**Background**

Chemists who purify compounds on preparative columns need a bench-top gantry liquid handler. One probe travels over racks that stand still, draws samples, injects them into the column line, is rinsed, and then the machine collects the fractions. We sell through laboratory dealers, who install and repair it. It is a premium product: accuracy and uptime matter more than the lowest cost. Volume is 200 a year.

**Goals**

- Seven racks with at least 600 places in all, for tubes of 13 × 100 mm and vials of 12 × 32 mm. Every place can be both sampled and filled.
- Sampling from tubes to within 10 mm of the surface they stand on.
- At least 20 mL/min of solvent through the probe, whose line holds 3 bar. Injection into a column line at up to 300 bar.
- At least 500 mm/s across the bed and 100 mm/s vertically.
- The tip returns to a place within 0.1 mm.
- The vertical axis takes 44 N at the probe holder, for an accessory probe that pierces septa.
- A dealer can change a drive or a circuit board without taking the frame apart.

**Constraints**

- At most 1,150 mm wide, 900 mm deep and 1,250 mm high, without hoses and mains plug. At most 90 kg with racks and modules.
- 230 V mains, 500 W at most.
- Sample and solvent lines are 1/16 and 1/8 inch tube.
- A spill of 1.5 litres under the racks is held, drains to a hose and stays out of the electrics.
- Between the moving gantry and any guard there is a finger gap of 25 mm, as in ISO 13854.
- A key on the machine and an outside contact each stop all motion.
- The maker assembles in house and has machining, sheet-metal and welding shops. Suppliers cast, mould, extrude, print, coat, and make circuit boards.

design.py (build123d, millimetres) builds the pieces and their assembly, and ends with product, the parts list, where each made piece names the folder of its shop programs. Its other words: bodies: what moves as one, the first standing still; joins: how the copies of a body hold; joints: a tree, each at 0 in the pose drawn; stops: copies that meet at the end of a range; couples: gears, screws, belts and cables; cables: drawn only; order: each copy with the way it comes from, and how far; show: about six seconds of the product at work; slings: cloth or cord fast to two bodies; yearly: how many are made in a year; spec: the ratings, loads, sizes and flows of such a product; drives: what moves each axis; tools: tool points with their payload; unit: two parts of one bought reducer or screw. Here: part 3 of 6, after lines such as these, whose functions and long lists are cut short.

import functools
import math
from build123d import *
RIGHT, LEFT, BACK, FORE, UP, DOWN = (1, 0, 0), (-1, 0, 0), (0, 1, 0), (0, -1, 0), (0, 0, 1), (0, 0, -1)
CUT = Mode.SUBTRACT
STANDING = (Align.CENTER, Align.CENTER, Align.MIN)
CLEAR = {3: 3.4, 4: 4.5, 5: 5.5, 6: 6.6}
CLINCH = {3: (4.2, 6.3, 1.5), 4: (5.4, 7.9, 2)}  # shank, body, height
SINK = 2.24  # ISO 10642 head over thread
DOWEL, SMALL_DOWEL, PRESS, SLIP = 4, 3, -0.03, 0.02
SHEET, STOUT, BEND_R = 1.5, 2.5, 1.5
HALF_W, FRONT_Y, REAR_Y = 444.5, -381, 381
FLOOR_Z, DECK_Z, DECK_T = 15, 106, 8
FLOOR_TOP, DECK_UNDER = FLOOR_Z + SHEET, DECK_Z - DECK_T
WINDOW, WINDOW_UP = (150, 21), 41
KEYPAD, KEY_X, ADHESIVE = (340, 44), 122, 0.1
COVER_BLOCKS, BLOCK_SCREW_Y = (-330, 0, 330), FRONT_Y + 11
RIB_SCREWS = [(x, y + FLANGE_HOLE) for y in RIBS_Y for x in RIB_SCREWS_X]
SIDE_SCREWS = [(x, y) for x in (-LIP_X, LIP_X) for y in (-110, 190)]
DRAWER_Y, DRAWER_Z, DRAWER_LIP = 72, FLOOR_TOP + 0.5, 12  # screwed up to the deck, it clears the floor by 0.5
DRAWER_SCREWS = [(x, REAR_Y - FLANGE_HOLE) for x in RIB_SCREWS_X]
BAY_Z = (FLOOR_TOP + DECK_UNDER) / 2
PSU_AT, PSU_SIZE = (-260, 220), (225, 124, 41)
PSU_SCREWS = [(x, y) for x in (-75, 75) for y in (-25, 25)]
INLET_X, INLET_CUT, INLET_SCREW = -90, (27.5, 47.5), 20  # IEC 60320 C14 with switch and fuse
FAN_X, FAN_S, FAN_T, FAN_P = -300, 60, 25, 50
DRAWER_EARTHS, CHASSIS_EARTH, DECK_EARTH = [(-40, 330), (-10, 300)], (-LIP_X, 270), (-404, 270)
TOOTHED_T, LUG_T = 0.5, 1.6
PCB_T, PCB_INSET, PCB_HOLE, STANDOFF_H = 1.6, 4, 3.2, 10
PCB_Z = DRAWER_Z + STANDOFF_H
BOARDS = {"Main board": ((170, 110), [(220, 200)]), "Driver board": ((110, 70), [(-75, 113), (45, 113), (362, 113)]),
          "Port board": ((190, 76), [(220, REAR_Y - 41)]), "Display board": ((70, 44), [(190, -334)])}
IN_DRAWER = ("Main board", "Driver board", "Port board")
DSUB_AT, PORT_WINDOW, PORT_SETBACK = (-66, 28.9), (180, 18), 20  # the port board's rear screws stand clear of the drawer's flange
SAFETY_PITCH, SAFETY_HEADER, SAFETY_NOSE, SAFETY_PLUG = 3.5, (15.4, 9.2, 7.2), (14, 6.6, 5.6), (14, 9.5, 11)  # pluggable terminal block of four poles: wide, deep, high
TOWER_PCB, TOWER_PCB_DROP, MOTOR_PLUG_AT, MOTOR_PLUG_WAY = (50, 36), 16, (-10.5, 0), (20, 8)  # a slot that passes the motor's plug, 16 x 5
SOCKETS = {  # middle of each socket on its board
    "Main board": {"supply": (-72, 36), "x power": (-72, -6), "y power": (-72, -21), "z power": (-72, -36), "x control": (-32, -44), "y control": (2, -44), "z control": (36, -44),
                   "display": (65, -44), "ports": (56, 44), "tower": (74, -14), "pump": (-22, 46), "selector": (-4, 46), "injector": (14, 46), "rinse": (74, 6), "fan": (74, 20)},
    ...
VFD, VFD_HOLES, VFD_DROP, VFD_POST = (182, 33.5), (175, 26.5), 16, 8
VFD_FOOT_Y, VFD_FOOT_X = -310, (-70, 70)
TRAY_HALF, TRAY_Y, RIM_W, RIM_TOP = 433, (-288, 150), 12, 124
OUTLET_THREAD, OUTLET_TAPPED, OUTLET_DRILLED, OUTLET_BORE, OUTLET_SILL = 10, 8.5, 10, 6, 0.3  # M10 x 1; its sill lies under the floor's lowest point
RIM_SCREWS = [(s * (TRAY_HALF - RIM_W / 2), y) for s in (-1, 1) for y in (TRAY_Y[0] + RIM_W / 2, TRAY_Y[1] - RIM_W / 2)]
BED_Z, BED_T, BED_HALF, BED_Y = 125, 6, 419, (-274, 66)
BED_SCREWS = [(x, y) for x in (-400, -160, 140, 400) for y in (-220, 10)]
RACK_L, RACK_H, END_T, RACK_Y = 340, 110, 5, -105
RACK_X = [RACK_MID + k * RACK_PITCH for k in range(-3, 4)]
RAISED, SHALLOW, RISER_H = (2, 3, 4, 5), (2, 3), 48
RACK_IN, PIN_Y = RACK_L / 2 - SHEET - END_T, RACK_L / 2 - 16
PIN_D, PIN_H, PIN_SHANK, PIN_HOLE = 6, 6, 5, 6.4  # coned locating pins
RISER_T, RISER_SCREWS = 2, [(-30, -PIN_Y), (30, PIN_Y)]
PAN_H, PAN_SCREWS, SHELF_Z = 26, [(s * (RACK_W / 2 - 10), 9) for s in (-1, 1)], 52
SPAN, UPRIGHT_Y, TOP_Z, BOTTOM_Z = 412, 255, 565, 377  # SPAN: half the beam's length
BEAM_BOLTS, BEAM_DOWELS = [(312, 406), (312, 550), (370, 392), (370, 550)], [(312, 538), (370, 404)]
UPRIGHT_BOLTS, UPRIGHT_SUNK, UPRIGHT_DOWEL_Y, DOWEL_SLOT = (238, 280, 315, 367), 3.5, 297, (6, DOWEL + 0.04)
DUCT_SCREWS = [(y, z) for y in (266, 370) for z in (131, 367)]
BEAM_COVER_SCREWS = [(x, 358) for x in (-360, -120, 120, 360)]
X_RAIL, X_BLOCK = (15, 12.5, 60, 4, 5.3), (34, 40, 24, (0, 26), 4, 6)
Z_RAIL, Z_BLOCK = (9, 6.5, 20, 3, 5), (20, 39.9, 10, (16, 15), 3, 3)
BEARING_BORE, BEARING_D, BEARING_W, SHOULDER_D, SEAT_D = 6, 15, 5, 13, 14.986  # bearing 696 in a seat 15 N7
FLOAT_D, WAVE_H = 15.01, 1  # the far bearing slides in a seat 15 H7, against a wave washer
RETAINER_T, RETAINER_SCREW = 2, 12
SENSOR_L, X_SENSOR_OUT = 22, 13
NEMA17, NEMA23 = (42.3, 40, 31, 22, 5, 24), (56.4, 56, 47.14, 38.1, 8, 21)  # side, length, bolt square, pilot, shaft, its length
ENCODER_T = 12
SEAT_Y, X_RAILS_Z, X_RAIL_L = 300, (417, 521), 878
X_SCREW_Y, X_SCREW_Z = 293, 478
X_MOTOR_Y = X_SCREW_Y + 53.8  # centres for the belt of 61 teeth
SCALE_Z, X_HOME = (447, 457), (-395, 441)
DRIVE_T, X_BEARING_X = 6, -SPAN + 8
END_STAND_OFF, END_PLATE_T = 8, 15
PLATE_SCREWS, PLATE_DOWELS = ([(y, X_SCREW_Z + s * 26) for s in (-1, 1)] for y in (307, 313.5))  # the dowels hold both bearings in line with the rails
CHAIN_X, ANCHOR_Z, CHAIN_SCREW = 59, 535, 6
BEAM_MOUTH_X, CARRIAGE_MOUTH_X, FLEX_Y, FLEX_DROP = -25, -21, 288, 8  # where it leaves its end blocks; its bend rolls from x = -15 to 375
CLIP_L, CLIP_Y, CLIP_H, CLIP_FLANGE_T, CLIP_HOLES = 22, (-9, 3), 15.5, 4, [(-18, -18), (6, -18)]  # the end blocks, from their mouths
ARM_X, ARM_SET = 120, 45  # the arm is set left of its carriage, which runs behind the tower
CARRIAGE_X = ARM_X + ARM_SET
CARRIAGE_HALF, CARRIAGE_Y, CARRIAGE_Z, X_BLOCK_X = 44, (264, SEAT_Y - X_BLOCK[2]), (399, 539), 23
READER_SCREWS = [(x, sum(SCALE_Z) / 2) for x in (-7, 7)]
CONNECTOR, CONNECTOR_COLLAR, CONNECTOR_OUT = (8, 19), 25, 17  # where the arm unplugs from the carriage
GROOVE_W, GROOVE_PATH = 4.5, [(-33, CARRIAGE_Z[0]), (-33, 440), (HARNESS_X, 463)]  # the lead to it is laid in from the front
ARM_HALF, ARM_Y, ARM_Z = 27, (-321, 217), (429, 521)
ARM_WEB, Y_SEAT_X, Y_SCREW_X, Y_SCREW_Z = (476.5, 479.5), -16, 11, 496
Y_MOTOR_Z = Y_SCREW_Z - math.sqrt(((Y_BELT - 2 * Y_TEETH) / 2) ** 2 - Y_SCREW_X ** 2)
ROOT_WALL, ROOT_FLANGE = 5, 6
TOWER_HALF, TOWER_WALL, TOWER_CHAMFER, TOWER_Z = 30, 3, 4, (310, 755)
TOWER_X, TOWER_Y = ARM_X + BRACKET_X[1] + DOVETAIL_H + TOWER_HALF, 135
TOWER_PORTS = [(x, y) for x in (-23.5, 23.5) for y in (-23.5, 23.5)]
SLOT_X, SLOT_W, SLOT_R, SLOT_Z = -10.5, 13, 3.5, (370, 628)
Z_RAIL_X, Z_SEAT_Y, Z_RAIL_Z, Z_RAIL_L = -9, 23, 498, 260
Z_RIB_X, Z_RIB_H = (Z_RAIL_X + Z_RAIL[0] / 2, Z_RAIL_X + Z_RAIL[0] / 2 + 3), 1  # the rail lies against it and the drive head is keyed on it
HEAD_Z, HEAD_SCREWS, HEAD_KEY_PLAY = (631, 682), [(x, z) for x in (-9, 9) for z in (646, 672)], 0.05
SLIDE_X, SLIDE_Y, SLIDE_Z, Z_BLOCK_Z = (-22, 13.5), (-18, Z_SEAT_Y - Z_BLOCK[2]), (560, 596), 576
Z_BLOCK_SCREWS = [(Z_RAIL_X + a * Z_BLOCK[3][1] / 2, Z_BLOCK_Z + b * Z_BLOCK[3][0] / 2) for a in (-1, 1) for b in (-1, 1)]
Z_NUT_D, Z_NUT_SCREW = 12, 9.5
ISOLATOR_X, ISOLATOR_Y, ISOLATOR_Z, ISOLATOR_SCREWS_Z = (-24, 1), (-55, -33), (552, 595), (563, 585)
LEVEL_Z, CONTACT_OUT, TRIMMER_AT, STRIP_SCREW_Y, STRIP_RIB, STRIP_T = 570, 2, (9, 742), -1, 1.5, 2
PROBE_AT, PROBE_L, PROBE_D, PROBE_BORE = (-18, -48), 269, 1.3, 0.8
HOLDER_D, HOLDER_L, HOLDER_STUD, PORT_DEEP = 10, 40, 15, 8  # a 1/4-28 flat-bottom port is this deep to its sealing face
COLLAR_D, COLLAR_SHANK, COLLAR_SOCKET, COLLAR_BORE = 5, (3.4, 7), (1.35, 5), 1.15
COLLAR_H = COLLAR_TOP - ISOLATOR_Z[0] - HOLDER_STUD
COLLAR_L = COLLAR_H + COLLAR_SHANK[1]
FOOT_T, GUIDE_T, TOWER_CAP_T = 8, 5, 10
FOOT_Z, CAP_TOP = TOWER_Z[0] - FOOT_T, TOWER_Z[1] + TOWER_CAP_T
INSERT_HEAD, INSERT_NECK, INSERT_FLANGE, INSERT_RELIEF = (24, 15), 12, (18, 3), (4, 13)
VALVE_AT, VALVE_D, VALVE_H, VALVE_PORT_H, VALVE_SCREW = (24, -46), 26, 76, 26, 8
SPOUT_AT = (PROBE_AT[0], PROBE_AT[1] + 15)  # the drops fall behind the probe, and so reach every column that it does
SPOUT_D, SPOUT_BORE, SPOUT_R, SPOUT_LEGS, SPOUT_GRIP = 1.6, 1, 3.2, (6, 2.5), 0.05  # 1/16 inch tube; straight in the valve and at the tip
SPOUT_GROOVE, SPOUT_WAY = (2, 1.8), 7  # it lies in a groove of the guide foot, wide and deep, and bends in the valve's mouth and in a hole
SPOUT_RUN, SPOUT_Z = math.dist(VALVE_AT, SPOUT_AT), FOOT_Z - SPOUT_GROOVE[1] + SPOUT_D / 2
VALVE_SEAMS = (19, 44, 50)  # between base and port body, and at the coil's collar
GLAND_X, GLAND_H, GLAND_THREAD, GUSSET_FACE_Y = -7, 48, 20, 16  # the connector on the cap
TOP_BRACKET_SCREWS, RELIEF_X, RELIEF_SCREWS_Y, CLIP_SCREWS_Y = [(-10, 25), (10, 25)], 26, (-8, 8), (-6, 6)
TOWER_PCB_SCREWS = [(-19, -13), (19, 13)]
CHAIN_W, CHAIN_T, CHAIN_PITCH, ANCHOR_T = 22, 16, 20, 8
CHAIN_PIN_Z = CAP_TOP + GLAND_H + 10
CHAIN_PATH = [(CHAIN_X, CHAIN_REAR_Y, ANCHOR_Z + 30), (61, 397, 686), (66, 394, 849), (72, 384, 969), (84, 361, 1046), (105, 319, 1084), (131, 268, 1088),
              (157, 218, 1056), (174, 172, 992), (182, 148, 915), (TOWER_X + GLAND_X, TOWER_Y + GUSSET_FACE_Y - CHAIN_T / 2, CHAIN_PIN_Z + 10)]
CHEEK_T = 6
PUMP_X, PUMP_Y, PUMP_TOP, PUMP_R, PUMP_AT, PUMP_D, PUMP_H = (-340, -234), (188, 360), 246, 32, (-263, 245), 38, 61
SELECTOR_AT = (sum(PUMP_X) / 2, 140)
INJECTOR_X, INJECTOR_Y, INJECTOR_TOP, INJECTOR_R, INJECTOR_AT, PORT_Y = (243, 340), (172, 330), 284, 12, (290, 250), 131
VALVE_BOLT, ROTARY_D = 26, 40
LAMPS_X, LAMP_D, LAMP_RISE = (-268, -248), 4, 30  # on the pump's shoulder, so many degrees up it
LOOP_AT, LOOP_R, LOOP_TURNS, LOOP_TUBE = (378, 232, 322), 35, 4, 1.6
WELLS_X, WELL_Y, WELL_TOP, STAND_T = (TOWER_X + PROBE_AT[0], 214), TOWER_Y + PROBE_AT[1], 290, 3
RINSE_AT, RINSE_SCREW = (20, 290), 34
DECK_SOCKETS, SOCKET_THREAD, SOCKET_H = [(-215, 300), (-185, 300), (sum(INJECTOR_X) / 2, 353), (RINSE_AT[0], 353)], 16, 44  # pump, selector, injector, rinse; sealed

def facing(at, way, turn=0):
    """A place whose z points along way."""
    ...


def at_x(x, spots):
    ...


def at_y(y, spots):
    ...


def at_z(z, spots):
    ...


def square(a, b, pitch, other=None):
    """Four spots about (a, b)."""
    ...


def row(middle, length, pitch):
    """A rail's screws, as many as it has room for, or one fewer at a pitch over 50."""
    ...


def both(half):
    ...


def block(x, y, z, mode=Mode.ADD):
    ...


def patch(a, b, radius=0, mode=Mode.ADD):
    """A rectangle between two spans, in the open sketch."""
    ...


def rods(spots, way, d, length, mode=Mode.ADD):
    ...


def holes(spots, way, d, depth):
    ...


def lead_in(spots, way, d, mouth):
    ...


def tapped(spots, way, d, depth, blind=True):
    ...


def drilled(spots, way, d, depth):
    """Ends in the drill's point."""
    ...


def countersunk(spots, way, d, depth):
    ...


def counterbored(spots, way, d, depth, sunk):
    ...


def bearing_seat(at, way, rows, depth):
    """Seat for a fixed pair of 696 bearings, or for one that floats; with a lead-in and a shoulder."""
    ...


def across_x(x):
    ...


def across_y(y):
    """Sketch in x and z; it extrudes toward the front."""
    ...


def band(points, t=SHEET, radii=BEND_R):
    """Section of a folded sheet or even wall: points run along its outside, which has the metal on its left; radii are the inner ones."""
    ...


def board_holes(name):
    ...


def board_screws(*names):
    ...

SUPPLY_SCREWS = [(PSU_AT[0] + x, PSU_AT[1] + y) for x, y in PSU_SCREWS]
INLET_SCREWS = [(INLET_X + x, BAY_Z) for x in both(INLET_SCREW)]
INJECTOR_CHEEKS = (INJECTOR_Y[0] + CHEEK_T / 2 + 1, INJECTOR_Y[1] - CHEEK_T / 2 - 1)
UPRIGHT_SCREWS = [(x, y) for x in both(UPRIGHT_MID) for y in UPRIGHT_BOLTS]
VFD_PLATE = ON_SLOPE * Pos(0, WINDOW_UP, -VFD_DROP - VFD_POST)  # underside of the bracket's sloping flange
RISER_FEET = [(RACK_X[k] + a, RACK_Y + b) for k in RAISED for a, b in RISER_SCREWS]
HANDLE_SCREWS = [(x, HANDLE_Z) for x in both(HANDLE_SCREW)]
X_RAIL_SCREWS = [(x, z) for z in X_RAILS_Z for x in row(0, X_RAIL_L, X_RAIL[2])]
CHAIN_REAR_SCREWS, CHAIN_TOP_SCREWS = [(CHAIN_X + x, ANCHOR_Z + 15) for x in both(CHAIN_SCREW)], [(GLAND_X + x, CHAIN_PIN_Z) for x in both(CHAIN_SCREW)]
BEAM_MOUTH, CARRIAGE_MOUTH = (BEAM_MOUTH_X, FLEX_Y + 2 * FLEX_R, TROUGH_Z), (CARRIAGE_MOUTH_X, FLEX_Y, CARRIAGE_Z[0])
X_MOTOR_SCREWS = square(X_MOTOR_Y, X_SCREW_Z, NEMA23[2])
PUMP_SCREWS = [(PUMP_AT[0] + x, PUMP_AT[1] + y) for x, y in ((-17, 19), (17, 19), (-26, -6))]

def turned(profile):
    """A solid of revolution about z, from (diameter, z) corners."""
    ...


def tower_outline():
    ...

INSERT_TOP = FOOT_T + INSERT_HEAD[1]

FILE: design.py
INSERT_OUTSIDE = [(INSERT_FLANGE[0], 0.05 - INSERT_FLANGE[1]), (INSERT_FLANGE[0], 0), (INSERT_NECK, 0), (INSERT_NECK, FOOT_T + 0.1), (INSERT_HEAD[0], FOOT_T + 0.1),
                  (INSERT_HEAD[0], INSERT_TOP - 5), (INSERT_HEAD[0] - 4, INSERT_TOP - 1.5), (INSERT_HEAD[0] - 10, INSERT_TOP)]
PROBE_WAY, PROBE_FUNNEL = 1.5, 5  # a cone of 60 degrees leads a new probe in

def make_guide_insert():
    with BuildPart() as insert:
        add(turned([(0, INSERT_OUTSIDE[0][1]), *INSERT_OUTSIDE, (0, INSERT_TOP)]))
        holes([(0, 0, INSERT_TOP)], DOWN, PROBE_WAY, 30)
        with Locations(facing((0, 0, INSERT_TOP), DOWN)):
            Cone(PROBE_FUNNEL / 2, PROBE_WAY / 2, (PROBE_FUNNEL - PROBE_WAY) / 2 / math.tan(math.radians(30)), align=STANDING, mode=CUT)
        drilled([(0, 0, INSERT_OUTSIDE[0][1])], UP, *INSERT_RELIEF)
    return insert.part


Z_MOTOR_SCREWS = square(0, 0, NEMA17[2])
Z_RETAINER_SCREWS = [(x, 0) for x in both(RETAINER_SCREW)]
HEAD_KEY_X, HEAD_KEY_Y = (Z_RIB_X[0] - HEAD_KEY_PLAY, Z_RIB_X[1] + HEAD_KEY_PLAY), Z_SEAT_Y - Z_RIB_H - 0.3


def make_z_drive_head():
    tall, shoulder = HEAD_Z[1] - HEAD_Z[0], 2 * BEARING_W + 1.5
    with BuildPart() as head:
        with BuildSketch(Plane.XY.offset(HEAD_Z[0])) as plan:
            patch(both(21), (-21, Z_SEAT_Y))
            chamfer(plan.vertices().group_by(Axis.Y)[0], 4.5)
            chamfer(plan.vertices().group_by(Axis.Y)[-1], 6.5)
        extrude(amount=tall)
        bearing_seat((0, 0, HEAD_Z[0]), UP, 2, shoulder)
        holes([(0, 0, HEAD_Z[1])], DOWN, NEMA17[3] + 0.1, tall - shoulder)  # NEMA 17 pilot, and room for the coupling
        counterbored(at_z(HEAD_Z[0], Z_MOTOR_SCREWS), UP, 3, tall, 35)
        tapped(at_z(HEAD_Z[0], Z_RETAINER_SCREWS), UP, 3, 7)
        tapped(at_y(Z_SEAT_Y, HEAD_SCREWS), FORE, 3, 7.5)
        block(HEAD_KEY_X, (HEAD_KEY_Y, Z_SEAT_Y), HEAD_Z, CUT)
        holes([(0, -21, HEAD_Z[1] - NEMA17[5])], BACK, 16, 14)  # way to the coupling's screws
    return head.part


Z_NUT_SCREWS = [(x, 0) for x in both(Z_NUT_SCREW)]
ISOLATOR_SCREWS = [(SLOT_X, z) for z in ISOLATOR_SCREWS_Z]


def make_z_slide():
    deep = SLIDE_Y[1] - SLIDE_Y[0]
    with BuildPart() as slide:
        block(SLIDE_X, SLIDE_Y, SLIDE_Z)
        holes([(0, 0, SLIDE_Z[0])], UP, Z_NUT_D + 0.1, SLIDE_Z[1] - SLIDE_Z[0])
        counterbored(at_y(SLIDE_Y[0], Z_BLOCK_SCREWS), BACK, 3, deep, deep - 3.5)
        tapped(at_y(SLIDE_Y[0], ISOLATOR_SCREWS), BACK, 3, 8)
        holes(at_z(SLIDE_Z[0], Z_NUT_SCREWS), UP, CLEAR[3], SLIDE_Z[1] - SLIDE_Z[0])
        lead_in([(0, 0, SLIDE_Z[1])], DOWN, Z_NUT_D + 0.1, Z_NUT_D + 1.1)
    return slide.part


def make_mounting_block():
    with BuildPart() as part:
        block((SLOT_X - 5, SLOT_X + 5), (ISOLATOR_Y[1], SLIDE_Y[0]), (ISOLATOR_Z[0] + 4, ISOLATOR_Z[1]))
        holes(at_y(ISOLATOR_Y[1], ISOLATOR_SCREWS), BACK, CLEAR[3], SLIDE_Y[0] - ISOLATOR_Y[1])
    return part.part


def make_isolator():
    """Insulates the probe for level sensing; both ends of its bore are 1/4-28 ports."""
    with BuildPart() as part:
        with BuildSketch(across_y(ISOLATOR_Y[1])):
            patch(ISOLATOR_X, ISOLATOR_Z, 2)
        extrude(amount=ISOLATOR_Y[1] - ISOLATOR_Y[0])
        counterbored(at_y(ISOLATOR_Y[0], ISOLATOR_SCREWS), BACK, 3, ISOLATOR_Y[1] - ISOLATOR_Y[0], 3)
        holes(at_z(ISOLATOR_Z[0], [PROBE_AT]), UP, 5.5, ISOLATOR_Z[1] - ISOLATOR_Z[0])
        tapped(at_z(ISOLATOR_Z[0], [PROBE_AT]), UP, 6.35, HOLDER_STUD + 2, blind=False)
        tapped(at_z(ISOLATOR_Z[1], [PROBE_AT]), DOWN, 6.35, PORT_DEEP + 2, blind=False)
        tapped([(ISOLATOR_X[1], PROBE_AT[1], LEVEL_Z)], LEFT, 4, 13, blind=False)  # for the level lead's contact
        holes([(ISOLATOR_X[1], PROBE_AT[1], LEVEL_Z)], LEFT, 3.3, ISOLATOR_X[1] - PROBE_AT[0])
    return part.part


HOLDER_OUTSIDE = [(HOLDER_D - 3, -HOLDER_L), (HOLDER_D, 3 - HOLDER_L), (HOLDER_D, 0), (5.2, 0), (5.2, 2), (6.35, 2), (6.35, HOLDER_STUD - 0.6), (5.15, HOLDER_STUD)]
HOLDER_BORE = (3.6, 41)


def make_probe_holder():
    with BuildPart() as holder:
        add(turned([(0, -HOLDER_L), *HOLDER_OUTSIDE, (0, HOLDER_STUD)]))
        drilled([(0, 0, HOLDER_STUD)], DOWN, *HOLDER_BORE)
        holes([(0, 0, -HOLDER_L)], UP, PROBE_WAY, HOLDER_L)
    return holder.part


def make_probe():
    """For open tubes and the injection port; it is too slender to pierce a septum."""
    with BuildPart() as probe:
        rods([(0, 0, 0)], DOWN, PROBE_D, PROBE_L)
        holes([(0, 0, 0)], DOWN, PROBE_BORE, PROBE_L)
    return probe.part


COLLAR_OUTSIDE = [(COLLAR_SHANK[0], -COLLAR_L), (COLLAR_SHANK[0], -COLLAR_H), (COLLAR_D, -COLLAR_H), (COLLAR_D, 0)]


def make_probe_collar():
    """The probe is laser-welded into its shank, and so keeps its drawn temper. Its head is the flat bottom of the port: the fitting seals on it, and clamps it to the holder."""
    with BuildPart() as collar:
        add(turned([(0, -COLLAR_L), *COLLAR_OUTSIDE, (0, 0)]))
        drilled([(0, 0, -COLLAR_L)], UP, *COLLAR_SOCKET)
        holes([(0, 0, 0)], DOWN, COLLAR_BORE, COLLAR_L)
    return collar.part


def make_tower_cap():
    with BuildPart() as cap:
        extrude(Pos(0, 0, TOWER_Z[1]) * tower_outline(), amount=TOWER_CAP_T)
        countersunk(at_z(CAP_TOP, TOWER_PORTS), DOWN, 4, TOWER_CAP_T)
        tapped([(GLAND_X, 0, CAP_TOP)], DOWN, GLAND_THREAD, TOWER_CAP_T, blind=False)
        tapped(at_z(CAP_TOP, TOP_BRACKET_SCREWS + TOWER_PCB_SCREWS), DOWN, 3, TOWER_CAP_T, blind=False)
        tapped([(RELIEF_X, y, CAP_TOP) for y in RELIEF_SCREWS_Y], DOWN, 3, TOWER_CAP_T, blind=False)
        tapped([(-TOWER_HALF, y, CAP_TOP - TOWER_CAP_T / 2) for y in CLIP_SCREWS_Y], RIGHT, 3, 7)
    return cap.part


def make_top_bracket():
    """Gusset on the cap that takes the end of the chain."""
    top, left, right = CHAIN_PIN_Z + 8, GLAND_X - CHAIN_SCREW - 7, 17
    with BuildPart() as bracket:
        with BuildSketch(across_x(left)):
            add(band([(GUSSET_FACE_Y, top), (GUSSET_FACE_Y, CAP_TOP), (TOWER_HALF, CAP_TOP)], STOUT, STOUT))
        extrude(amount=right - left)
        with BuildSketch(across_y(GUSSET_FACE_Y + STOUT)):
            Polygon((left, CAP_TOP + 6), (right + 9, CAP_TOP + 6), (right + 9, CAP_TOP + 22), (right - 6, CAP_TOP + 34), (left, CAP_TOP + 34), align=None)
        extrude(amount=STOUT)
        with BuildSketch(across_y(GUSSET_FACE_Y + STOUT)):
            Polygon((right + 2, CAP_TOP + 27.6), (right + 2, top), (2 * GLAND_X - left, top), (right - 6, CAP_TOP + 34), align=None)
        extrude(amount=STOUT, mode=CUT)
        holes(at_z(CAP_TOP, TOP_BRACKET_SCREWS), UP, CLEAR[3], STOUT)
        holes(at_y(GUSSET_FACE_Y, CHAIN_TOP_SCREWS), BACK, CLINCH[4][0], STOUT)
    return bracket.part


def make_strain_relief():
    """Guides the transfer tube at the top of the tower."""
    with BuildPart() as part:
        with BuildSketch(across_x(RELIEF_X)) as side:
            patch(both(13), (CAP_TOP, CAP_TOP + 26))
            fillet(side.vertices().group_by(Axis.Y)[-1], 3)
        extrude(amount=4, both=True)
        holes([(RELIEF_X - 4, 0, CAP_TOP + 18)], RIGHT, 3.5, 8)
        holes([(RELIEF_X, y, CAP_TOP) for y in RELIEF_SCREWS_Y], UP, CLEAR[3], 26)
    return part.part


def make_tube_clip():
    left = -TOWER_HALF
    with BuildPart() as clip:
        with BuildSketch(across_y(12)):
            add(band([(left, TOWER_Z[1] + 0.5), (left, CAP_TOP + 2), (left - 11, CAP_TOP + 13), (left - 11, CAP_TOP + 28)], STOUT, STOUT))
        extrude(amount=24)
        holes([(left, y, CAP_TOP - TOWER_CAP_T / 2) for y in CLIP_SCREWS_Y], LEFT, CLEAR[3], STOUT)
        holes([(left - 11, 0, CAP_TOP + 22)], LEFT, 4.5, STOUT)
    return clip.part


# ---- Circuit boards, bare

def board(size, screws):
    with BuildPart() as pcb:
        Box(*size, PCB_T, align=STANDING)
        holes(at_z(0, screws), UP, PCB_HOLE, PCB_T)
    return pcb.part


def bay_board(name):
    return board(BOARDS[name][0], board_holes(name))


def make_main_board():
    return bay_board("Main board")


def make_driver_board():
    return bay_board("Driver board")


def make_port_board():
    with BuildPart() as pcb:
        add(bay_board("Port board"))
        holes([(DSUB_AT[0] + x, DSUB_AT[1], 0) for x in both(12.5)], UP, PCB_HOLE, PCB_T)  # DE-9 socket
    return pcb.part


def make_display_board():
    return bay_board("Display board")


def make_tower_board():
    """Hangs under the cap; the Z motor's plug passes through it."""
    with BuildPart() as pcb:
        add(board(TOWER_PCB, TOWER_PCB_SCREWS))
        with BuildSketch():
            with Locations(MOTOR_PLUG_AT):
                SlotOverall(*MOTOR_PLUG_WAY, rotation=90)
        extrude(amount=PCB_T, mode=CUT)
    return pcb.part


# ---- Standard parts

KEY = {"ISO4762": {3: 2.5, 4: 3, 5: 4, 6: 5}, "ISO7380": {3: 2, 4: 2.5, 6: 4}, "ISO10642": {3: 2, 4: 2.5, 5: 3, 6: 4}, "ISO4026": {3: 1.5}}
CAP_HEAD, BUTTON_HEAD = {3: 5.5, 4: 7, 5: 8.5, 6: 10}, {3: (5.7, 1.65), 4: (7.6, 2.2), 6: (10.5, 3.3)}


@functools.cache
def make_screw(name):
    """A screw by its standard name; it bears at z = 0 and points down."""
    kind, size = name.split()
    d, length = (float(v) for v in size.lstrip("M").split("x"))
    shank = [(0, -length), (0.78 * d, -length), (d, 0.12 * d - length)]
    if kind == "ISO4762":
        head = [(d, 0), (CAP_HEAD[d], 0), (CAP_HEAD[d], 0.9 * d), (0.9 * CAP_HEAD[d], d), (0, d)]
    elif kind == "ISO7380":
        wide, high = BUTTON_HEAD[d]
        head = [(d, 0), (wide, 0), (wide, 0.15 * high), (0.85 * wide, 0.55 * high), (0.55 * wide, high), (0, high)]
    elif kind == "ISO10642":
        head = [(d, (1 - SINK) * d / 2), (SINK * d, 0), (0, 0)]
    elif kind == "TAPPING":
        shank, head = [(0, -length), (0.6, -length), (d, 2.3 - length)], [(d, 0), (5.5, 0), (5.5, 1.4), (3.6, 2.4), (0, 2.4)]
    else:
        head = [(d, 0), (0, 0)]
    with BuildPart() as screw:
        add(turned(shank + head))
        with BuildSketch(Plane.XY.offset(head[-1][1])):
            if kind == "TAPPING":
                Rectangle(2.8, 0.7)
                Rectangle(0.7, 2.8)
            else:
                RegularPolygon(KEY[kind][d] / 2, 6, major_radius=False)
        extrude(amount=-0.4 * d, mode=CUT)
    return screw.part


def make_ring(bore, outside, height):
    return turned([(bore, 0), (outside, 0), (outside, height), (bore, height)])


def make_clinch_nut(d):
    shank, body, height = CLINCH[d]
    return turned([(d, -0.9), (shank, -0.9), (shank, 0), (body, 0), (body, height), (d, height)])


def make_insert(d, outside, length):
    return turned([(d, -length), (outside, -length), (outside, 0), (d, 0)])


def make_hex_nut(d, flats, height):
    with BuildPart() as nut:
        with BuildSketch():
            RegularPolygon(flats / 2, 6, major_radius=False)
            Circle(d / 2, mode=CUT)
        extrude(amount=height)
        add(turned([(0, 0), (flats, 0), (flats + 2, 0.8), (flats + 2, height - 0.8), (flats, height), (0, height)]), mode=Mode.INTERSECT)
    return nut.part


def make_pin(d, length):
    return turned([(0, 0), (d - 0.6, 0), (d, 0.6), (d, length - 0.6), (d - 0.6, length), (0, length)])


def make_locating_pin():
    """Its shoulder lies at z = 0."""
    return turned([(0, -PIN_SHANK), (DOWEL - 0.6, -PIN_SHANK), (DOWEL, 0.6 - PIN_SHANK), (DOWEL, 0), (PIN_D, 0), (PIN_D, 2), (1.5, PIN_H), (0, PIN_H)])


def make_foot():
    return turned([(0, -FLOOR_Z), (21, -FLOOR_Z), (25, -2), (25, 0), (6, 0), (6, 18), (0, 18)])


def make_foot_pillar():
    tall = DECK_UNDER - SHEET - FLOOR_TOP
    with BuildPart() as pillar:
        with BuildSketch():
            RegularPolygon(5, 6, major_radius=False)
        extrude(amount=tall)
        holes([(0, 0, 0), (0, 0, tall - 20)], UP, 6, 20)
    return pillar.part


def make_earth_lug():
    """Ring terminal for 2.5 mm2; the wire leaves along +x."""
    with BuildPart() as lug:
        with BuildSketch():
            Circle(4)
            patch((0, 4), both(4))
            Circle(4.3 / 2, mode=CUT)
        extrude(amount=LUG_T)
        for x, wide, high, corner in ((4, 8, LUG_T, 0.3), (7, 4.2, 4.2, 2)):  # the palm opens into the tube
            with BuildSketch(across_x(x)):
                patch(both(wide / 2), (0, high), corner)
        loft()
        rods([(7, 0, 2.1)], RIGHT, 4.2, 7)
        holes([(7, 0, 2.1)], RIGHT, 2.6, 7)
    return lug.part


def make_cable_clip():
    """Moulded end block of the flat cable, which leaves it along +x; it hangs under z = 0."""
    front = CARRIAGE_Y[0] - FLEX_Y
    with BuildPart() as clip:
        block((-CLIP_L, CLIP_HOLES[1][0] + 4), (front, -CLIP_Y[1]), (-CLIP_FLANGE_T, 0))
        chamfer(clip.edges().filter_by(Axis.X).group_by(Axis.Y)[0].sort_by(Axis.Z)[0], 2.5)
        block((-CLIP_L, 0), CLIP_Y, (-CLIP_H, 0))
        block((-CLIP_L, 6 - CLIP_L), (-5.5, -0.5), (-FLEX_DROP - 6.5, 6.5 - FLEX_DROP), CUT)  # keyed socket
        holes(at_z(0, CLIP_HOLES), DOWN, CLEAR[3], CLIP_FLANGE_T)
    return clip.part


def make_arm_connector():
    """Socket and plug, mated; its collar lies under z = 0, between carriage and front plate."""
    with BuildPart() as connector:
        with BuildSketch():
            RectangleRounded(CONNECTOR[0], CONNECTOR_COLLAR, 2)
        extrude(amount=-GROOVE_W)
        with BuildSketch():
            RectangleRounded(*CONNECTOR, 3)
        extrude(amount=CONNECTOR_OUT)
    return connector.part


def make_wave_washer():
    """At its working height; it is 1.9 high when free."""
    sheet, turns = 0.2, [k * math.pi / 18 for k in range(36)]
    rim = lambda d: Edge.make_spline([(d / 2 * math.cos(a), d / 2 * math.sin(a), (WAVE_H - sheet) * (1 + math.cos(3 * a)) / 2) for a in turns], periodic=True)
    with BuildPart() as washer:
        extrude(Face.make_surface_from_curves(rim(12.6), rim(14.8)), amount=sheet, dir=UP)
    return washer.part


def make_buffer(d, height):
    return turned([(0, 0), (d, 0), (d - 0.6, height), (0, height)])


def race(d):
    return [(d, BEARING_W / 2 - 0.8), (d - 0.8, BEARING_W / 2 - 0.7), (d - 0.8, BEARING_W / 2 + 0.7), (d, BEARING_W / 2 + 0.8)]


def make_inner_ring():
    return turned([(BEARING_BORE, 0), (8.9, 0), *race(8.9), (8.9, BEARING_W), (BEARING_BORE, BEARING_W)])


def make_outer_ring():
    return turned([(12.4, 0), (BEARING_D, 0), (BEARING_D, BEARING_W), (12.4, BEARING_W), (12.4, BEARING_W - 0.3), (9, BEARING_W - 0.3), *race(9)[::-1], (9, 0.3), (12.4, 0.3)])


# ---- Bought drive parts

def rail_bar(rail, length, play):
    w, waist, h = rail[0] / 2 + play, rail[0] / 2 - 0.12 * rail[1] + play, rail[1]
    half = [(w, -play), (w, 0.45 * h), (waist, 0.58 * h), (waist, 0.68 * h), (w, 0.8 * h), (w, h + play)]
    with BuildPart() as bar:
        with BuildSketch(Plane.YZ):
            Polygon(*half, *[(-a, b) for a, b in half[::-1]], align=None)
        extrude(amount=length / 2, both=True)
    return bar.part


def make_rail(rail, length):
    with BuildPart() as part:
        add(rail_bar(rail, length, 0))
        counterbored([(x, 0, rail[1]) for x in row(0, length, rail[2])], DOWN, rail[3], rail[1], rail[4])
    return part.part


Z_RAIL_HOLES = [(x, 0, 0) for x in row(0, Z_RAIL_L, Z_RAIL[2])]


def make_z_rail():
    """Tapped from underneath, so that its screws go in from the spine's back."""
    with BuildPart() as part:
        add(rail_bar(Z_RAIL, Z_RAIL_L, 0))
        holes(Z_RAIL_HOLES, UP, Z_RAIL[3], Z_RAIL[4])
    return part.part


def block_holes(size):
    return sorted(set((a * size[3][0] / 2, b * size[3][1] / 2) for a in (-1, 1) for b in (-1, 1)))


def make_rail_block(rail, size):
    wide, long, top, _, thread, deep = size
    with BuildPart() as part:
        block(both(0.33 * long), both(wide / 2), (0.2 * top, top))
        block(both(long / 2), both(wide / 2 - 0.4), (0.2 * top, top - 0.4))  # end caps with their wipers
        add(rail_bar(rail, long, 0.05), mode=CUT)
        holes(at_z(top, block_holes(size)), DOWN, thread, deep)
    return part.part


def make_drive_screw(d, length, end):
    """Rolled screw with machined ends: at z = 0 the shoulder for two bearings, an M6 thread and a 5 mm end with a flat; at z = length a journal."""
    with BuildPart() as screw:
        collar = [(8, 0), (8, 3), (d, 3 + (d - 8) / 2), (d, length - 3 - (d - 8) / 2), (8, length - 3), (8, length)] if d > 8 else [(d, 0), (d, length)]
        add(turned([(0, -end), (4.4, -end), (5, 0.3 - end), (5, -13.3), (BEARING_BORE, -13.3), (BEARING_BORE, 0), *collar,
                    (BEARING_BORE, length), (BEARING_BORE, length + BEARING_W - 0.3), (BEARING_BORE - 0.6, length + BEARING_W), (0, length + BEARING_W)]))
        block((2, 3), both(3), (-end, -14), CUT)
    return screw.part


def make_drive_nut(screw_d, d, length, screws, hole=CLEAR[3]):
    """Flanged nut; its flange stands on z = 0 and its body lies below."""
    with BuildPart() as nut:
        with BuildSketch():
            if len(screws) == 4:
                RectangleRounded(2 * screws[-1][0] + 7, 2 * screws[-1][0] + 7, 3)
            else:
                Circle(d / 2)
                SlotCenterToCenter(2 * screws[-1][1], 6.4, rotation=90)
        extrude(amount=4)
        rods([(0, 0, 0)], DOWN, d, length)
        holes([(0, 0, 4)], DOWN, screw_d + 0.1, length + 4)
        holes(at_z(0, screws), UP, hole, 4)
    return nut.part


def make_motor_case(frame):
    """Hybrid stepper; its flange lies at z = 0."""
    side, length, bolts, pilot, shaft, _ = frame
    with BuildPart() as case:
        with BuildSketch() as outline:
            Rectangle(side, side)
            chamfer(outline.vertices(), 4.5)
        extrude(amount=-length)
        rods([(0, 0, 0)], UP, pilot, 2)
        holes([(0, 0, 2)], DOWN, shaft + 0.1, length + 2)
        holes([(0, 0, -8)], DOWN, 0.6 * side + 0.4, length - 17)
        if frame is NEMA17:
            holes(at_z(0, square(0, 0, bolts)), DOWN, 3, 4.5)
        else:
            holes(at_z(0, square(0, 0, bolts)), DOWN, 4, 5)
            with BuildSketch(Plane.XY.offset(-5)):
                with GridLocations(bolts + 10, bolts + 10, 2, 2):
                    RectangleRounded(19.6, 19.6, 4.7)
            extrude(amount=-length, mode=CUT)
    return case.part


def make_motor_rotor(frame):
    side, length, _, _, d, out = frame
    with BuildPart() as rotor:
        add(turned([(0, -length), (d, -length), (d, 9.2 - length), (0.6 * side, 9.2 - length), (0.6 * side, -8.2), (d, -8.2), (d, out - 0.3), (d - 0.6, out), (0, out)]))
        block((d / 2 - 0.5, d), both(d), (out - 15, out), CUT)
    return rotor.part


def make_encoder(frame):
    with BuildPart() as encoder:
        with BuildSketch(Plane.XY.offset(-frame[1])):
            RectangleRounded(34, 34, 8)
        extrude(amount=-ENCODER_T)
        block(both(8), (8, 13), (-frame[1] - ENCODER_T, -frame[1] - ENCODER_T + 6), CUT)  # keyed socket for motor and encoder leads
    return encoder.part


HTD, GT2 = (3, 0.381, 0.8, 1.15, 9, 10.3, 1.2, 7.5), (2, 0.254, 0.38, 0.7, 6, 7, 1, 7)  # pitch, land, back, tooth; belt, face, flange, hub


def pitch_radius(kind, teeth):
    return kind[0] * teeth / (2 * math.pi)


def make_pulley(kind, teeth, bore, hub, flanged=True):
    pitch, land, _, tooth, _, face, flange, hub_l = kind
    r = pitch_radius(kind, teeth) - land
    with BuildPart() as pulley:
        with BuildSketch(Plane.XY.offset(hub_l + flange)):
            Circle(r)
            with PolarLocations(r, teeth):
                SlotOverall(2 * tooth + 0.2, 0.6 * pitch, mode=CUT)
        extrude(amount=face)
        if flanged:
            rods([(0, 0, hub_l), (0, 0, hub_l + flange + face)], UP, round(2 * r + 4), flange)
        rods([(0, 0, 0)], UP, hub, hub_l + flange)
        holes([(0, 0, 0)], UP, bore, 30)
        holes([(0, 0, hub_l / 2)], RIGHT, 3, hub)
    return pulley.part


def make_belt(kind, teeth, centres):
    """Endless toothed belt from a pulley at the origin to one on +x; the teeth in mesh are left out."""
    pitch, land, back, tooth, width = kind[:5]
    r1, r2 = (pitch_radius(kind, n) for n in teeth)
    lean = math.asin((r1 - r2) / centres)
    spot = lambda x, r, s: (x + r * math.sin(lean), s * r * math.cos(lean))

    def loop(a, b):
        return Wire([Edge.make_line(spot(0, a, 1), spot(centres, b, 1)), Edge.make_three_point_arc(spot(centres, b, 1), (centres + b, 0), spot(centres, b, -1)),
                     Edge.make_line(spot(centres, b, -1), spot(0, a, -1)), Edge.make_three_point_arc(spot(0, a, -1), (-a, 0), spot(0, a, 1))])

    with BuildPart() as belt:
        extrude(Face(loop(r1 + back, r2 + back), [loop(r1 - land, r2 - land)]), amount=width / 2, both=True)
        free = [spot(0, r1 - land - 0.2, s) + (s, k * pitch) for s in (-1, 1) for k in range(3, int(centres / pitch) - 2)]
        rods([(x + run * math.cos(lean), y - s * run * math.sin(lean), -width / 2) for x, y, s, run in free], UP, 2 * (tooth - 0.2), width)
    return belt.part


def make_coupling():
    with BuildPart() as coupling:
        add(make_ring(5, 14, 20))
        for k in range(4):
            block((-7, 3.5) if k % 2 else (-3.5, 7), both(7), (7.4 + 1.6 * k, 7.8 + 1.6 * k), CUT)
        holes([(0, 0, 4), (0, 0, 16)], RIGHT, 3, 7)
    return coupling.part


def make_home_sensor():
    return turned([(0, -SENSOR_L), (5, -SENSOR_L), (5, -1), (4, -1), (4, 0), (0, 0)])


CONTACT_L = ISOLATOR_X[1] + CONTACT_OUT - PROBE_AT[0] - COLLAR_D / 2


def make_level_contact():
    """Sprung pin in a threaded sleeve, pushed in by 1 mm; the lead is soldered to its end at z = 0."""
    return turned([(0, -CONTACT_L), (1.5, -CONTACT_L), (1.5, -14), (4, -14), (4, 0), (0, 0)])


def make_scale():
    with BuildPart() as tape:
        block(both(SPAN - 2), (SEAT_Y - 1.5, SEAT_Y), SCALE_Z)
    return tape.part


def make_reader():
    with BuildPart() as reader:
        block(both(12), (CARRIAGE_Y[1], SEAT_Y - 2), (SCALE_Z[0] - 1, SCALE_Z[1] + 1))
        holes(at_y(CARRIAGE_Y[1], READER_SCREWS), BACK, 3, 6)
    return reader.part


def make_cable_chain():
    """Link chain with its end brackets, arching from the back of the beam to the tower's cap; the cables and tubes inside it are left out."""
    path = Edge.make_spline([Vector(p) for p in CHAIN_PATH], [UP, DOWN])
    count = round(path.length / CHAIN_PITCH)
    pivots = [path.position_at(k / count) for k in range(count + 1)]
    pitch, w, t = path.length / count, CHAIN_W / 2, CHAIN_T / 2
    with BuildPart() as link:
        block(both(w), both(t), (1.2, pitch - 1.2))
        block(both(w - 2.5), both(t + 1), (1, 7), CUT)  # open between the cross bars
        block(both(w - 2.5), both(t + 1), (pitch - 4, pitch), CUT)
        block(both(w - 2.5), both(t - 2), (0, pitch), CUT)
        with BuildSketch(across_x(w - 3), across_x(1 - w)):  # tongues into the next link
            with Locations((0, pitch)):
                Circle(t - 2.5)
        extrude(amount=2)
    with BuildPart() as chain:
        across = lambda way: (Vector(RIGHT) - way.normalized() * way.normalized().X)
        with Locations(*[Plane(a, x_dir=across(b - a), z_dir=b - a) for a, b in zip(pivots, pivots[1:])]):
            add(link.part)
        for (x, _, z), face, screw_z in ((CHAIN_PATH[0], REAR_Y + ANCHOR_T, ANCHOR_Z + 15), (CHAIN_PATH[-1], TOWER_Y + GUSSET_FACE_Y - 2, CHAIN_PIN_Z)):
            block((x - w + 0.4, x + w - 0.4), (face, face + 2), (screw_z - 6, z + 7))
            holes([(x + side, face, screw_z) for side in both(CHAIN_SCREW)], BACK, CLEAR[4], 2)
        for x, y, z in (CHAIN_PATH[0], CHAIN_PATH[-1]):  # the faces of the two connectors
            block((x - w + 1, x + w - 1), (y - t + 1, y + t - 1), (z + 8, z + 9.5))
    return chain.part


def make_grommet(hole, wall, bore):
    """Its groove runs from z = 0 down through the wall."""
    lip = hole + 1.6
    return turned([(bore, 1), (lip, 1), (lip, 0), (hole, 0), (hole, -wall), (lip, -wall), (lip, -wall - 1), (bore, -wall - 1)])


def make_tower_connector():
    """Socket and plug, mated."""
    return turned([(10, -TOWER_CAP_T), (GLAND_THREAD, -TOWER_CAP_T), (GLAND_THREAD, 0), (29, 0), (29, 5), (22, 6), (22, 30), (18, 34), (14, GLAND_H), (10, GLAND_H)])


def make_deck_socket():
    """Socket and plug, mated; the O-ring under its hexagon is left out."""
    with BuildPart() as socket:
        add(turned([(5, -DECK_T), (SOCKET_THREAD, -DECK_T), (SOCKET_THREAD, 0), (12, 0), (12, 6), (15, 6), (15, 18), (13, 19), (13, SOCKET_H - 10), (8, SOCKET_H), (5, SOCKET_H)]))
        with BuildSketch():
            RegularPolygon(9.5, 6, major_radius=False)
            Circle(2.5, mode=CUT)
        extrude(amount=3.5)
    return socket.part


def make_pump_lamp():
    return turned([(0, -12), (LAMP_D, -12), (LAMP_D, 0), (LAMP_D + 1.6, 0), (LAMP_D + 1.6, 0.6), (LAMP_D - 1, 1.5), (0, 1.8)])


# ---- Bought electrics

PSU_TERMINALS = [(PSU_SIZE[0] / 2 - 8.5, -54 + 9.5 * k, PSU_SIZE[2] - 13) for k in range(9)]  # L, N, earth, three 0 V, three 24 V


def make_power_supply():
    long, wide, high = PSU_SIZE
    with BuildPart() as supply:
        block((-long / 2, long / 2 - 17), both(wide / 2), (0, high))
        block((0, long / 2), (-60, 28), (0, high - 13))
        rods(PSU_TERMINALS, UP, 6.6, 2.5)
        with BuildSketch(Plane.XY.offset(high)):
            with Locations((25, 0)), GridLocations(10, 0, 11, 1):
                Rectangle(4, 90)
            with Locations((-74, 0)):
                Circle(30)
        extrude(amount=-1.5, mode=CUT)
        holes(at_z(0, PSU_SCREWS), UP, 4, 4)
    return supply.part


INLET_TABS = [(-7, -13, -32), (7, -13, -32), (0, -18, -32)]  # live, neutral, earth


def make_inlet():
    """IEC 60320 C14 inlet with filter, fuse drawer and two-pole switch."""
    with BuildPart() as inlet:
        with BuildSketch():
            RectangleRounded(31, 51.5, 2)
            SlotCenterToCenter(2 * INLET_SCREW, 10)
        extrude(amount=3)
        with BuildSketch():
            RectangleRounded(INLET_CUT[0] - 0.4, INLET_CUT[1] - 0.4, 2)
        extrude(amount=-24)
        block(both(12), (-21.5, -5.5), (-14, 3), CUT)
        block(both(9), (8, 20), (3, 6))
        block(both(10), (-3.5, 4), (3, 3.6))
        for x, y, z in INLET_TABS:
            block((x - 2.4, x + 2.4), (y - 0.4, y + 0.4), (z, -24))
            block((x - 1, x + 1), (y - 2, y + 2), (-14, -1))
        countersunk([(x, 0, 3) for x in both(INLET_SCREW)], DOWN, 3, 3)
    return inlet.part


def make_fan():
    with BuildPart() as fan:
        with BuildSketch():
            RectangleRounded(FAN_S, FAN_S, 4)
            Circle(FAN_S / 2 - 1.5, mode=CUT)
        extrude(amount=FAN_T)
        rods([(0, 0, 0)], UP, 31, FAN_T - 2)
        with PolarLocations(21, 3):
            Box(16, 4, 3, align=STANDING)
        with Locations((0, 0, FAN_T / 2 + 1)), PolarLocations(20.5, 7):
            Box(12, 17, 1.2, rotation=(50, 0, 0))
        holes(at_z(0, square(0, 0, FAN_P)), UP, 4.3, FAN_T)
    return fan.part


def make_display():
    with BuildPart() as display:
        Box(*VFD, PCB_T, align=STANDING)
        block(both(80), both(11), (PCB_T, 11))
        holes(at_z(0, square(0, 0, *VFD_HOLES)), UP, 3.2, PCB_T)
    return display.part


def make_safety_header():
    """It stands on z = 0, and its mouth opens toward +y."""
    (wide, deep, high), (nose_w, nose_l, nose_h) = SAFETY_HEADER, SAFETY_NOSE
    with BuildPart() as header:
        block(both(wide / 2), (-deep, 0), (0, high))
        block(both((nose_w + PRESS) / 2), (-nose_l, 0), ((high - nose_h) / 2, (high + nose_h) / 2), CUT)
    return header.part


SAFETY_POLES = [(k * SAFETY_PITCH, SAFETY_PLUG[1], 4) for k in (1.5, 0.5, -0.5, -1.5)]  # loop out, loop back, analogue input, ground


def make_safety_plug():
    """It comes with a wire link on the loop's two poles; an outside stop or guard switch takes the link's place."""
    (wide, deep, high), (nose_w, nose_l, nose_h) = SAFETY_PLUG, SAFETY_NOSE
    with BuildPart() as plug:
        block(both(wide / 2), (0, deep), (0, high))
        block(both(nose_w / 2), (-nose_l, 0), ((SAFETY_HEADER[2] - nose_h) / 2, (SAFETY_HEADER[2] + nose_h) / 2))
        holes(SAFETY_POLES, FORE, 2.4, 4)
        holes([(x, deep / 2, high) for x, _, _ in SAFETY_POLES], DOWN, 2.6, 2)
    return plug.part


def make_keypad():
    with BuildPart() as keypad:
        with BuildSketch():
            RectangleRounded(*KEYPAD, 3)
            RectangleRounded(*WINDOW, 1, mode=CUT)
        extrude(amount=0.4)
        with BuildSketch():  # the on/off and stop keys
            with GridLocations(2 * KEY_X, 0, 2, 1):
                RectangleRounded(36, 15, 4)
        extrude(amount=0.8)
    return keypad.part


# ---- Bought liquid parts

def make_fitting(tube=1.6):
    """Finger-tight nut with ferrule for a 1/4-28 port; the port's face is at z = 0."""
    return turned([(tube, -PORT_DEEP), (6.35, -PORT_DEEP), (6.35, 2), (9, 3), (9, 12), (7, 14), (tube, 14)])

def make_hose_tail():
    with BuildPart() as outlet:
        add(turned([(0, -7), (OUTLET_THREAD, -7), (OUTLET_THREAD, 0), (8, 0), (8, 14), (9, 14), (7.5, 20), (0, 20)]))
        with BuildSketch():
            RegularPolygon(5.5, 6, major_radius=False)
        extrude(amount=5)
        holes([(0, 0, -7)], UP, OUTLET_BORE, 27)
    return outlet.part


def make_fraction_valve():
    with BuildPart() as valve:
        add(turned([(0, 0), (VALVE_D, 0), (VALVE_D, 36), (VALVE_D - 4, 36), (VALVE_D - 4, 38), (VALVE_D, 38), (VALVE_D, VALVE_H - 2), (VALVE_D - 4, VALVE_H), (0, VALVE_H)]))
        with Locations(*[(0, 0, z) for z in VALVE_SEAMS]):
            add(make_ring(VALVE_D - 1.6, VALVE_D + 1, 1), mode=CUT)
        for s in (-1, 1):
            holes([(s * VALVE_D / 2, 0, VALVE_PORT_H)], (-s, 0, 0), 6.35, 8)
        holes([(-VALVE_D / 2, 0, VALVE_PORT_H)], RIGHT, 1.5, VALVE_D)
        mouth = SPOUT_Z + SPOUT_R - FOOT_Z  # the outlet: a wide mouth, then a socket that grips the spout
        for d, deep in ((SPOUT_WAY, mouth), (SPOUT_D - SPOUT_GRIP, mouth + SPOUT_LEGS[0]), (SPOUT_BORE, VALVE_PORT_H)):
            holes([(0, 0, 0)], UP, d, deep)
        lead_in([(0, 0, mouth)], UP, SPOUT_D - SPOUT_GRIP, SPOUT_D + 1)
        holes([(0, y, 0) for y in both(VALVE_SCREW)], UP, 3, 6)
    return valve.part


PUMP_PORTS = [(PUMP_AT[0] + x, PUMP_AT[1], PUMP_TOP + PUMP_H) for x in (-9, 9)]


def make_solvent_pump():
    (x, y), under = PUMP_AT, PUMP_TOP - SHEET
    with BuildPart() as pump:
        rods([(x, y, under)], UP, PUMP_D, PUMP_H + SHEET)
        block((x - 31, x + 21), (y - 21, y + 24), (under - 6, under))
        block((x - 21, x + 21), (y - 21, y + 21), (under - 70, under - 6))
        add(Pos(x, y, PUMP_TOP + PUMP_H - 13) * make_ring(PUMP_D - 1.6, PUMP_D + 1, 1), mode=CUT)  # seam of the head's cap
        holes(at_z(under, PUMP_SCREWS), DOWN, 3, 6)
        holes(PUMP_PORTS, DOWN, 6.35, 8)
    return pump.part


def make_rotary_valve(out, port, deep):
    """Six-port valve on its actuator; the actuator's face is at z = 0 and the head stands out above it."""
    with BuildPart() as valve:
        with BuildSketch():
            RectangleRounded(2 * VALVE_BOLT + 10, 46, 4)
        extrude(amount=-70)
        add(turned([(0, 0), (ROTARY_D, 0), (ROTARY_D, out - 4), (ROTARY_D - 8, out), (0, out)]))
        with Locations((0, 0, out)), PolarLocations(10, 6):
            Hole(port / 2, deep)
        holes([(x, 0, 0) for x in both(VALVE_BOLT)], DOWN, 4, 8)
    return valve.part


def make_selector_valve():
    return make_rotary_valve(24, 6.35, PORT_DEEP)  # 1/4-28 flat-bottom ports


VALVE_BACK = INJECTOR_CHEEKS[0] + CHEEK_T / 2
VALVE_OUT = VALVE_BACK - PORT_Y + 12
PORT_SEAT = INJECTOR_AT[1] + ROTARY_D / 2 - 2


def make_injection_valve():
    with BuildPart() as valve:
        add(make_rotary_valve(VALVE_OUT, 4.8, 7))  # 10-32 coned ports
        holes([(0, ROTARY_D / 2, VALVE_BACK - PORT_Y)], FORE, 14, 2)
        holes([(0, ROTARY_D / 2, VALVE_BACK - PORT_Y)], FORE, 6.35, 10)
        holes([(ROTARY_D / 2, y, VALVE_BACK - PORT_Y - 14) for y in (-5, 5)], LEFT, LOOP_TUBE, 6)
    return valve.part


def make_injection_port():
    return turned([(PROBE_D, -8), (6.35, -8), (6.35, 0), (11, 0), (11, 16), (13, 16), (13, 22), (8, 22), (PROBE_D, 16)])


def make_sample_loop():
    x, y, z = LOOP_AT
    side, lead, leg_y = INJECTOR_AT[0] + ROTARY_D / 2, 2.6, PORT_Y + 14
    coil = [(x - LOOP_R * math.cos(a), y + lead * a / (2 * math.pi), z + LOOP_R * math.sin(a)) for a in (k * math.pi / 8 for k in range(16 * LOOP_TURNS + 13))]
    first = [(side + 6, leg_y, INJECTOR_AT[1] + 5), (side + 32, leg_y + 8, INJECTOR_AT[1] + 12), (x - LOOP_R + 3, y - 30, z - 42), (x - LOOP_R, y - 4, z - 20)]
    last = [(x - 16, coil[-1][1] - 1, z - LOOP_R - 6), (x - 24, y - 12, INJECTOR_AT[1] + 12), (side + 38, leg_y + 10, INJECTOR_AT[1] - 3), (side + 6, leg_y, INJECTOR_AT[1] - 5)]
    points = [Vector(p) for p in first + coil + last]
    path = Edge.make_spline(points, [Vector(RIGHT), Vector(LEFT)], scale=False)
    runs = [Edge.make_line(points[0] - Vector(12, 0, 0), points[0]), *[path.trim(k / 12, (k + 1) / 12) for k in range(12)], Edge.make_line(points[-1], points[-1] - Vector(12, 0, 0))]
    with BuildPart() as loop:
        with BuildSketch(Plane(runs[0] @ 0, z_dir=RIGHT)):
            Circle(LOOP_TUBE / 2)
        sweep(path=Wire(runs))
    return loop.part


RINSE_CHANNELS_Y, RINSE_STUB_X, RINSE_STUB_Z = (-53, -41), 14, 68  # inlets on the left, outlets on the right


def make_rinse_pump():
    with BuildPart() as pump:
        block(both(RINSE_SCREW + 7), both(20), (0, 3))
        block(both(27), both(35), (3, 62))
        block(both(27), both(20), (0, 3))
        rods([(0, -35, 34)], FORE, 50, 24)
        rods([(x, y, RINSE_STUB_Z) for x in both(RINSE_STUB_X) for y in RINSE_CHANNELS_Y], DOWN, 5, 18)
        holes([(x, 0, 0) for x in both(RINSE_SCREW)], UP, CLEAR[4], 3)
    return pump.part


# ---- Where the copies stand

HERE, CARRIAGE, ARM, TOWER = Location(), Pos(CARRIAGE_X, 0, 0), Pos(ARM_X, 0, 0), Pos(TOWER_X, TOWER_Y, 0)
RACKS = [Pos(x, RACK_Y, BED_Z + RISER_H * (k in RAISED)) for k, x in enumerate(RACK_X)]
RISERS = [Pos(RACK_X[k], RACK_Y, BED_Z) for k in RAISED]
X_SHAFT, X_MOTOR = facing((X_BEARING_X, X_SCREW_Y, X_SCREW_Z), RIGHT, 180), facing((-SPAN, X_MOTOR_Y, X_SCREW_Z), LEFT)
Y_SHAFT, Y_MOTOR = ARM * facing((Y_SCREW_X, ARM_Y[1], Y_SCREW_Z), FORE), ARM * facing((0, ARM_Y[1], Y_MOTOR_Z), BACK)
Z_SHAFT, Z_MOTOR = TOWER * facing((0, 0, HEAD_Z[0]), DOWN, 90), TOWER * facing((0, 0, HEAD_Z[1]), DOWN, 90)
SHAFTS = {"X": (X_SHAFT, SPAN + END_STAND_OFF - X_BEARING_X, 34), "Y": (Y_SHAFT, ARM_Y[1] - ARM_Y[0], 29), "Z": (Z_SHAFT, HEAD_Z[0] - TOWER_Z[0], 26)}  # place, between shoulders, driven end
X_PULLEYS = [X_SHAFT * Pos(0, 0, -14.5) * Rot(180, 0, 0), X_MOTOR * Pos(0, 0, DRIVE_T + 0.5)]
Y_PULLEYS = [Y_SHAFT * Pos(0, 0, -29.5), Y_MOTOR * Pos(0, 0, ROOT_WALL + 1.5)]
COUPLING = Z_MOTOR * Pos(0, 0, NEMA17[5] - 9.5)
tooth_middle = lambda place, kind: (place * Pos(0, 0, kind[7] + kind[6] + kind[5] / 2)).position
belt_place = lambda pulleys, kind, way: Location(Plane(tooth_middle(pulleys[0], kind), x_dir=tooth_middle(pulleys[1], kind) - tooth_middle(pulleys[0], kind), z_dir=way))
TOWER_PCB_Z = TOWER_Z[1] - TOWER_PCB_DROP
POSTS = at_z(DRAWER_Z, board_screws(*IN_DRAWER)) + at_z(FLOOR_Z, board_screws("Display board"))
VALVE = TOWER * Pos(*VALVE_AT, FOOT_Z)
SPOUT = TOWER * Location(Plane((*VALVE_AT, SPOUT_Z), x_dir=Vector(SPOUT_AT) - Vector(VALVE_AT), z_dir=UP))
TOWER_BOARD, SUPPLY = TOWER * Pos(0, 0, TOWER_PCB_Z - PCB_T), Pos(*PSU_AT, DRAWER_Z + SHEET)
INLET, FAN = facing((INLET_X, REAR_Y, BAY_Z), BACK, 180), facing((FAN_X, REAR_Y - SHEET, BAY_Z), FORE)
SELECTOR, INJECTOR = facing((SELECTOR_AT[0], PUMP_Y[0] + SHEET, SELECTOR_AT[1]), FORE), facing((INJECTOR_AT[0], VALVE_BACK, INJECTOR_AT[1]), FORE)
SAFETY = Pos(*BOARDS["Port board"][1][0], PCB_Z) * Pos(SOCKETS["Port board"]["safety and analogue"][0], BOARDS["Port board"][0][1] / 2, PCB_T)
RINSE_PUMP, WELLS = Pos(*RINSE_AT, DECK_Z), [Pos(x, WELL_Y, WELL_TOP) for x in WELLS_X]
EARTHS = [*[Pos(*at, DRAWER_Z + SHEET) for at in DRAWER_EARTHS], Pos(*CHASSIS_EARTH, FLOOR_TOP), facing((*DECK_EARTH, DECK_UNDER), DOWN)]
LUG_TURNS = [(180,), (270, 180), (270, 90), (270,)]  # the incoming earth has the first stud to itself
EARTH_TOPS = [place * Pos(0, 0, TOOTHED_T + len(turns) * LUG_T) for place, turns in zip(EARTHS, LUG_TURNS)]
CLIPS = [Pos(*BEAM_MOUTH), CARRIAGE * Pos(*CARRIAGE_MOUTH)]
CONTACT = TOWER * facing((ISOLATOR_X[1] + CONTACT_OUT, PROBE_AT[1], LEVEL_Z), RIGHT)


def stood(spots, way=UP, on=(HERE,), turn=0):
    return [base * facing(p, way, turn) for base in (on if isinstance(on, (list, tuple)) else [on]) for p in spots]


def pair(make):
    """What a helper gives for the right side, then for the left."""
    return [*make(1, RIGHT), *make(-1, LEFT)]


SCREWS = {  # name: standard, places; each head looks along its way
    "Supply screw": ("ISO7380 M4x5", stood(at_z(DRAWER_Z, SUPPLY_SCREWS), DOWN)),
    "Board screw": ("ISO7380 M3x6", stood([(x, y, z + STANDOFF_H + PCB_T) for x, y, z in POSTS])),
    "Earth screw": ("ISO7380 M4x8", EARTH_TOPS[3:]),
    "Rib screw": ("ISO7380 M4x8", stood(at_z(FLOOR_Z, RIB_SCREWS), DOWN)),
    "Inlet screw": ("ISO10642 M3x8", stood(at_y(REAR_Y + 3, INLET_SCREWS), BACK)),
    "Fan screw": ("ISO7380 M4x30", stood(at_y(REAR_Y, square(FAN_X, BAY_Z, FAN_P)), BACK)),
    "Display screw": ("ISO7380 M3x6", stood(at_z(VFD_POST + PCB_T, square(0, 0, *VFD_HOLES)), UP, VFD_PLATE)),
    "Display bracket screw": ("ISO7380 M3x6", stood([(x, VFD_FOOT_Y, FLOOR_Z) for x in VFD_FOOT_X], DOWN)),
    "Front cover screw": ("TAPPING 2.9x9.5", stood([(x, BLOCK_SCREW_Y, FLOOR_Z) for x in COVER_BLOCKS], DOWN)),
    "Deck screw": ("ISO10642 M4x12", stood(at_z(DECK_Z, RIB_SCREWS + SIDE_SCREWS))),
    "Drawer screw": ("ISO10642 M4x12", stood(at_z(DECK_Z, DRAWER_SCREWS))),
    "Rim screw": ("ISO10642 M4x25", stood(at_z(RIM_TOP, RIM_SCREWS))),
    "Bed screw": ("ISO10642 M5x12", stood(at_z(BED_Z, BED_SCREWS))),
    "Riser screw": ("ISO7380 M4x8", stood(at_z(BED_Z + RISER_T, RISER_FEET))),
    "Pan screw": ("ISO7380 M3x6", [p for rack in RACKS for p in stood(at_y(-RACK_L / 2, PAN_SCREWS), FORE, rack) + stood(at_y(RACK_L / 2, PAN_SCREWS), BACK, rack)]),
    "Rear rack screw": ("ISO7380 M3x10", stood(at_y(RACK_IN + END_T, HANDLE_SCREWS), BACK, RACKS)),
    "Handle screw": ("TAPPING 2.9x19", stood(at_y(SHEET - RACK_IN, HANDLE_SCREWS), BACK, RACKS)),
    "Upright screw": ("ISO7380 M6x16", stood(at_z(DECK_UNDER + UPRIGHT_SUNK, UPRIGHT_SCREWS), DOWN)),
    "Beam screw": ("ISO4762 M6x40", pair(lambda s, way: stood(at_x(s * (HALF_W - 7), BEAM_BOLTS), way))),
    "Duct screw": ("ISO10642 M3x8", pair(lambda s, way: stood(at_x(-s * SPAN, DUCT_SCREWS), way))),
    "Beam cover screw": ("ISO10642 M3x6", stood(at_z(TOP_Z, BEAM_COVER_SCREWS)) + stood(at_z(BOTTOM_Z, BEAM_COVER_SCREWS), DOWN)),
    "X rail screw": ("ISO4762 M4x16", stood(at_y(SEAT_Y - X_RAIL[1] + X_RAIL[4], X_RAIL_SCREWS), FORE)),
    "Drive plate screw": ("ISO4762 M5x16", stood(at_x(-SPAN - DRIVE_T, PLATE_SCREWS), LEFT)),
    "End plate screw": ("ISO4762 M5x25", stood(at_x(SPAN + END_PLATE_T, PLATE_SCREWS), RIGHT)),
    "X motor screw": ("ISO4762 M4x10", stood(at_x(-SPAN - DRIVE_T, X_MOTOR_SCREWS), LEFT)),
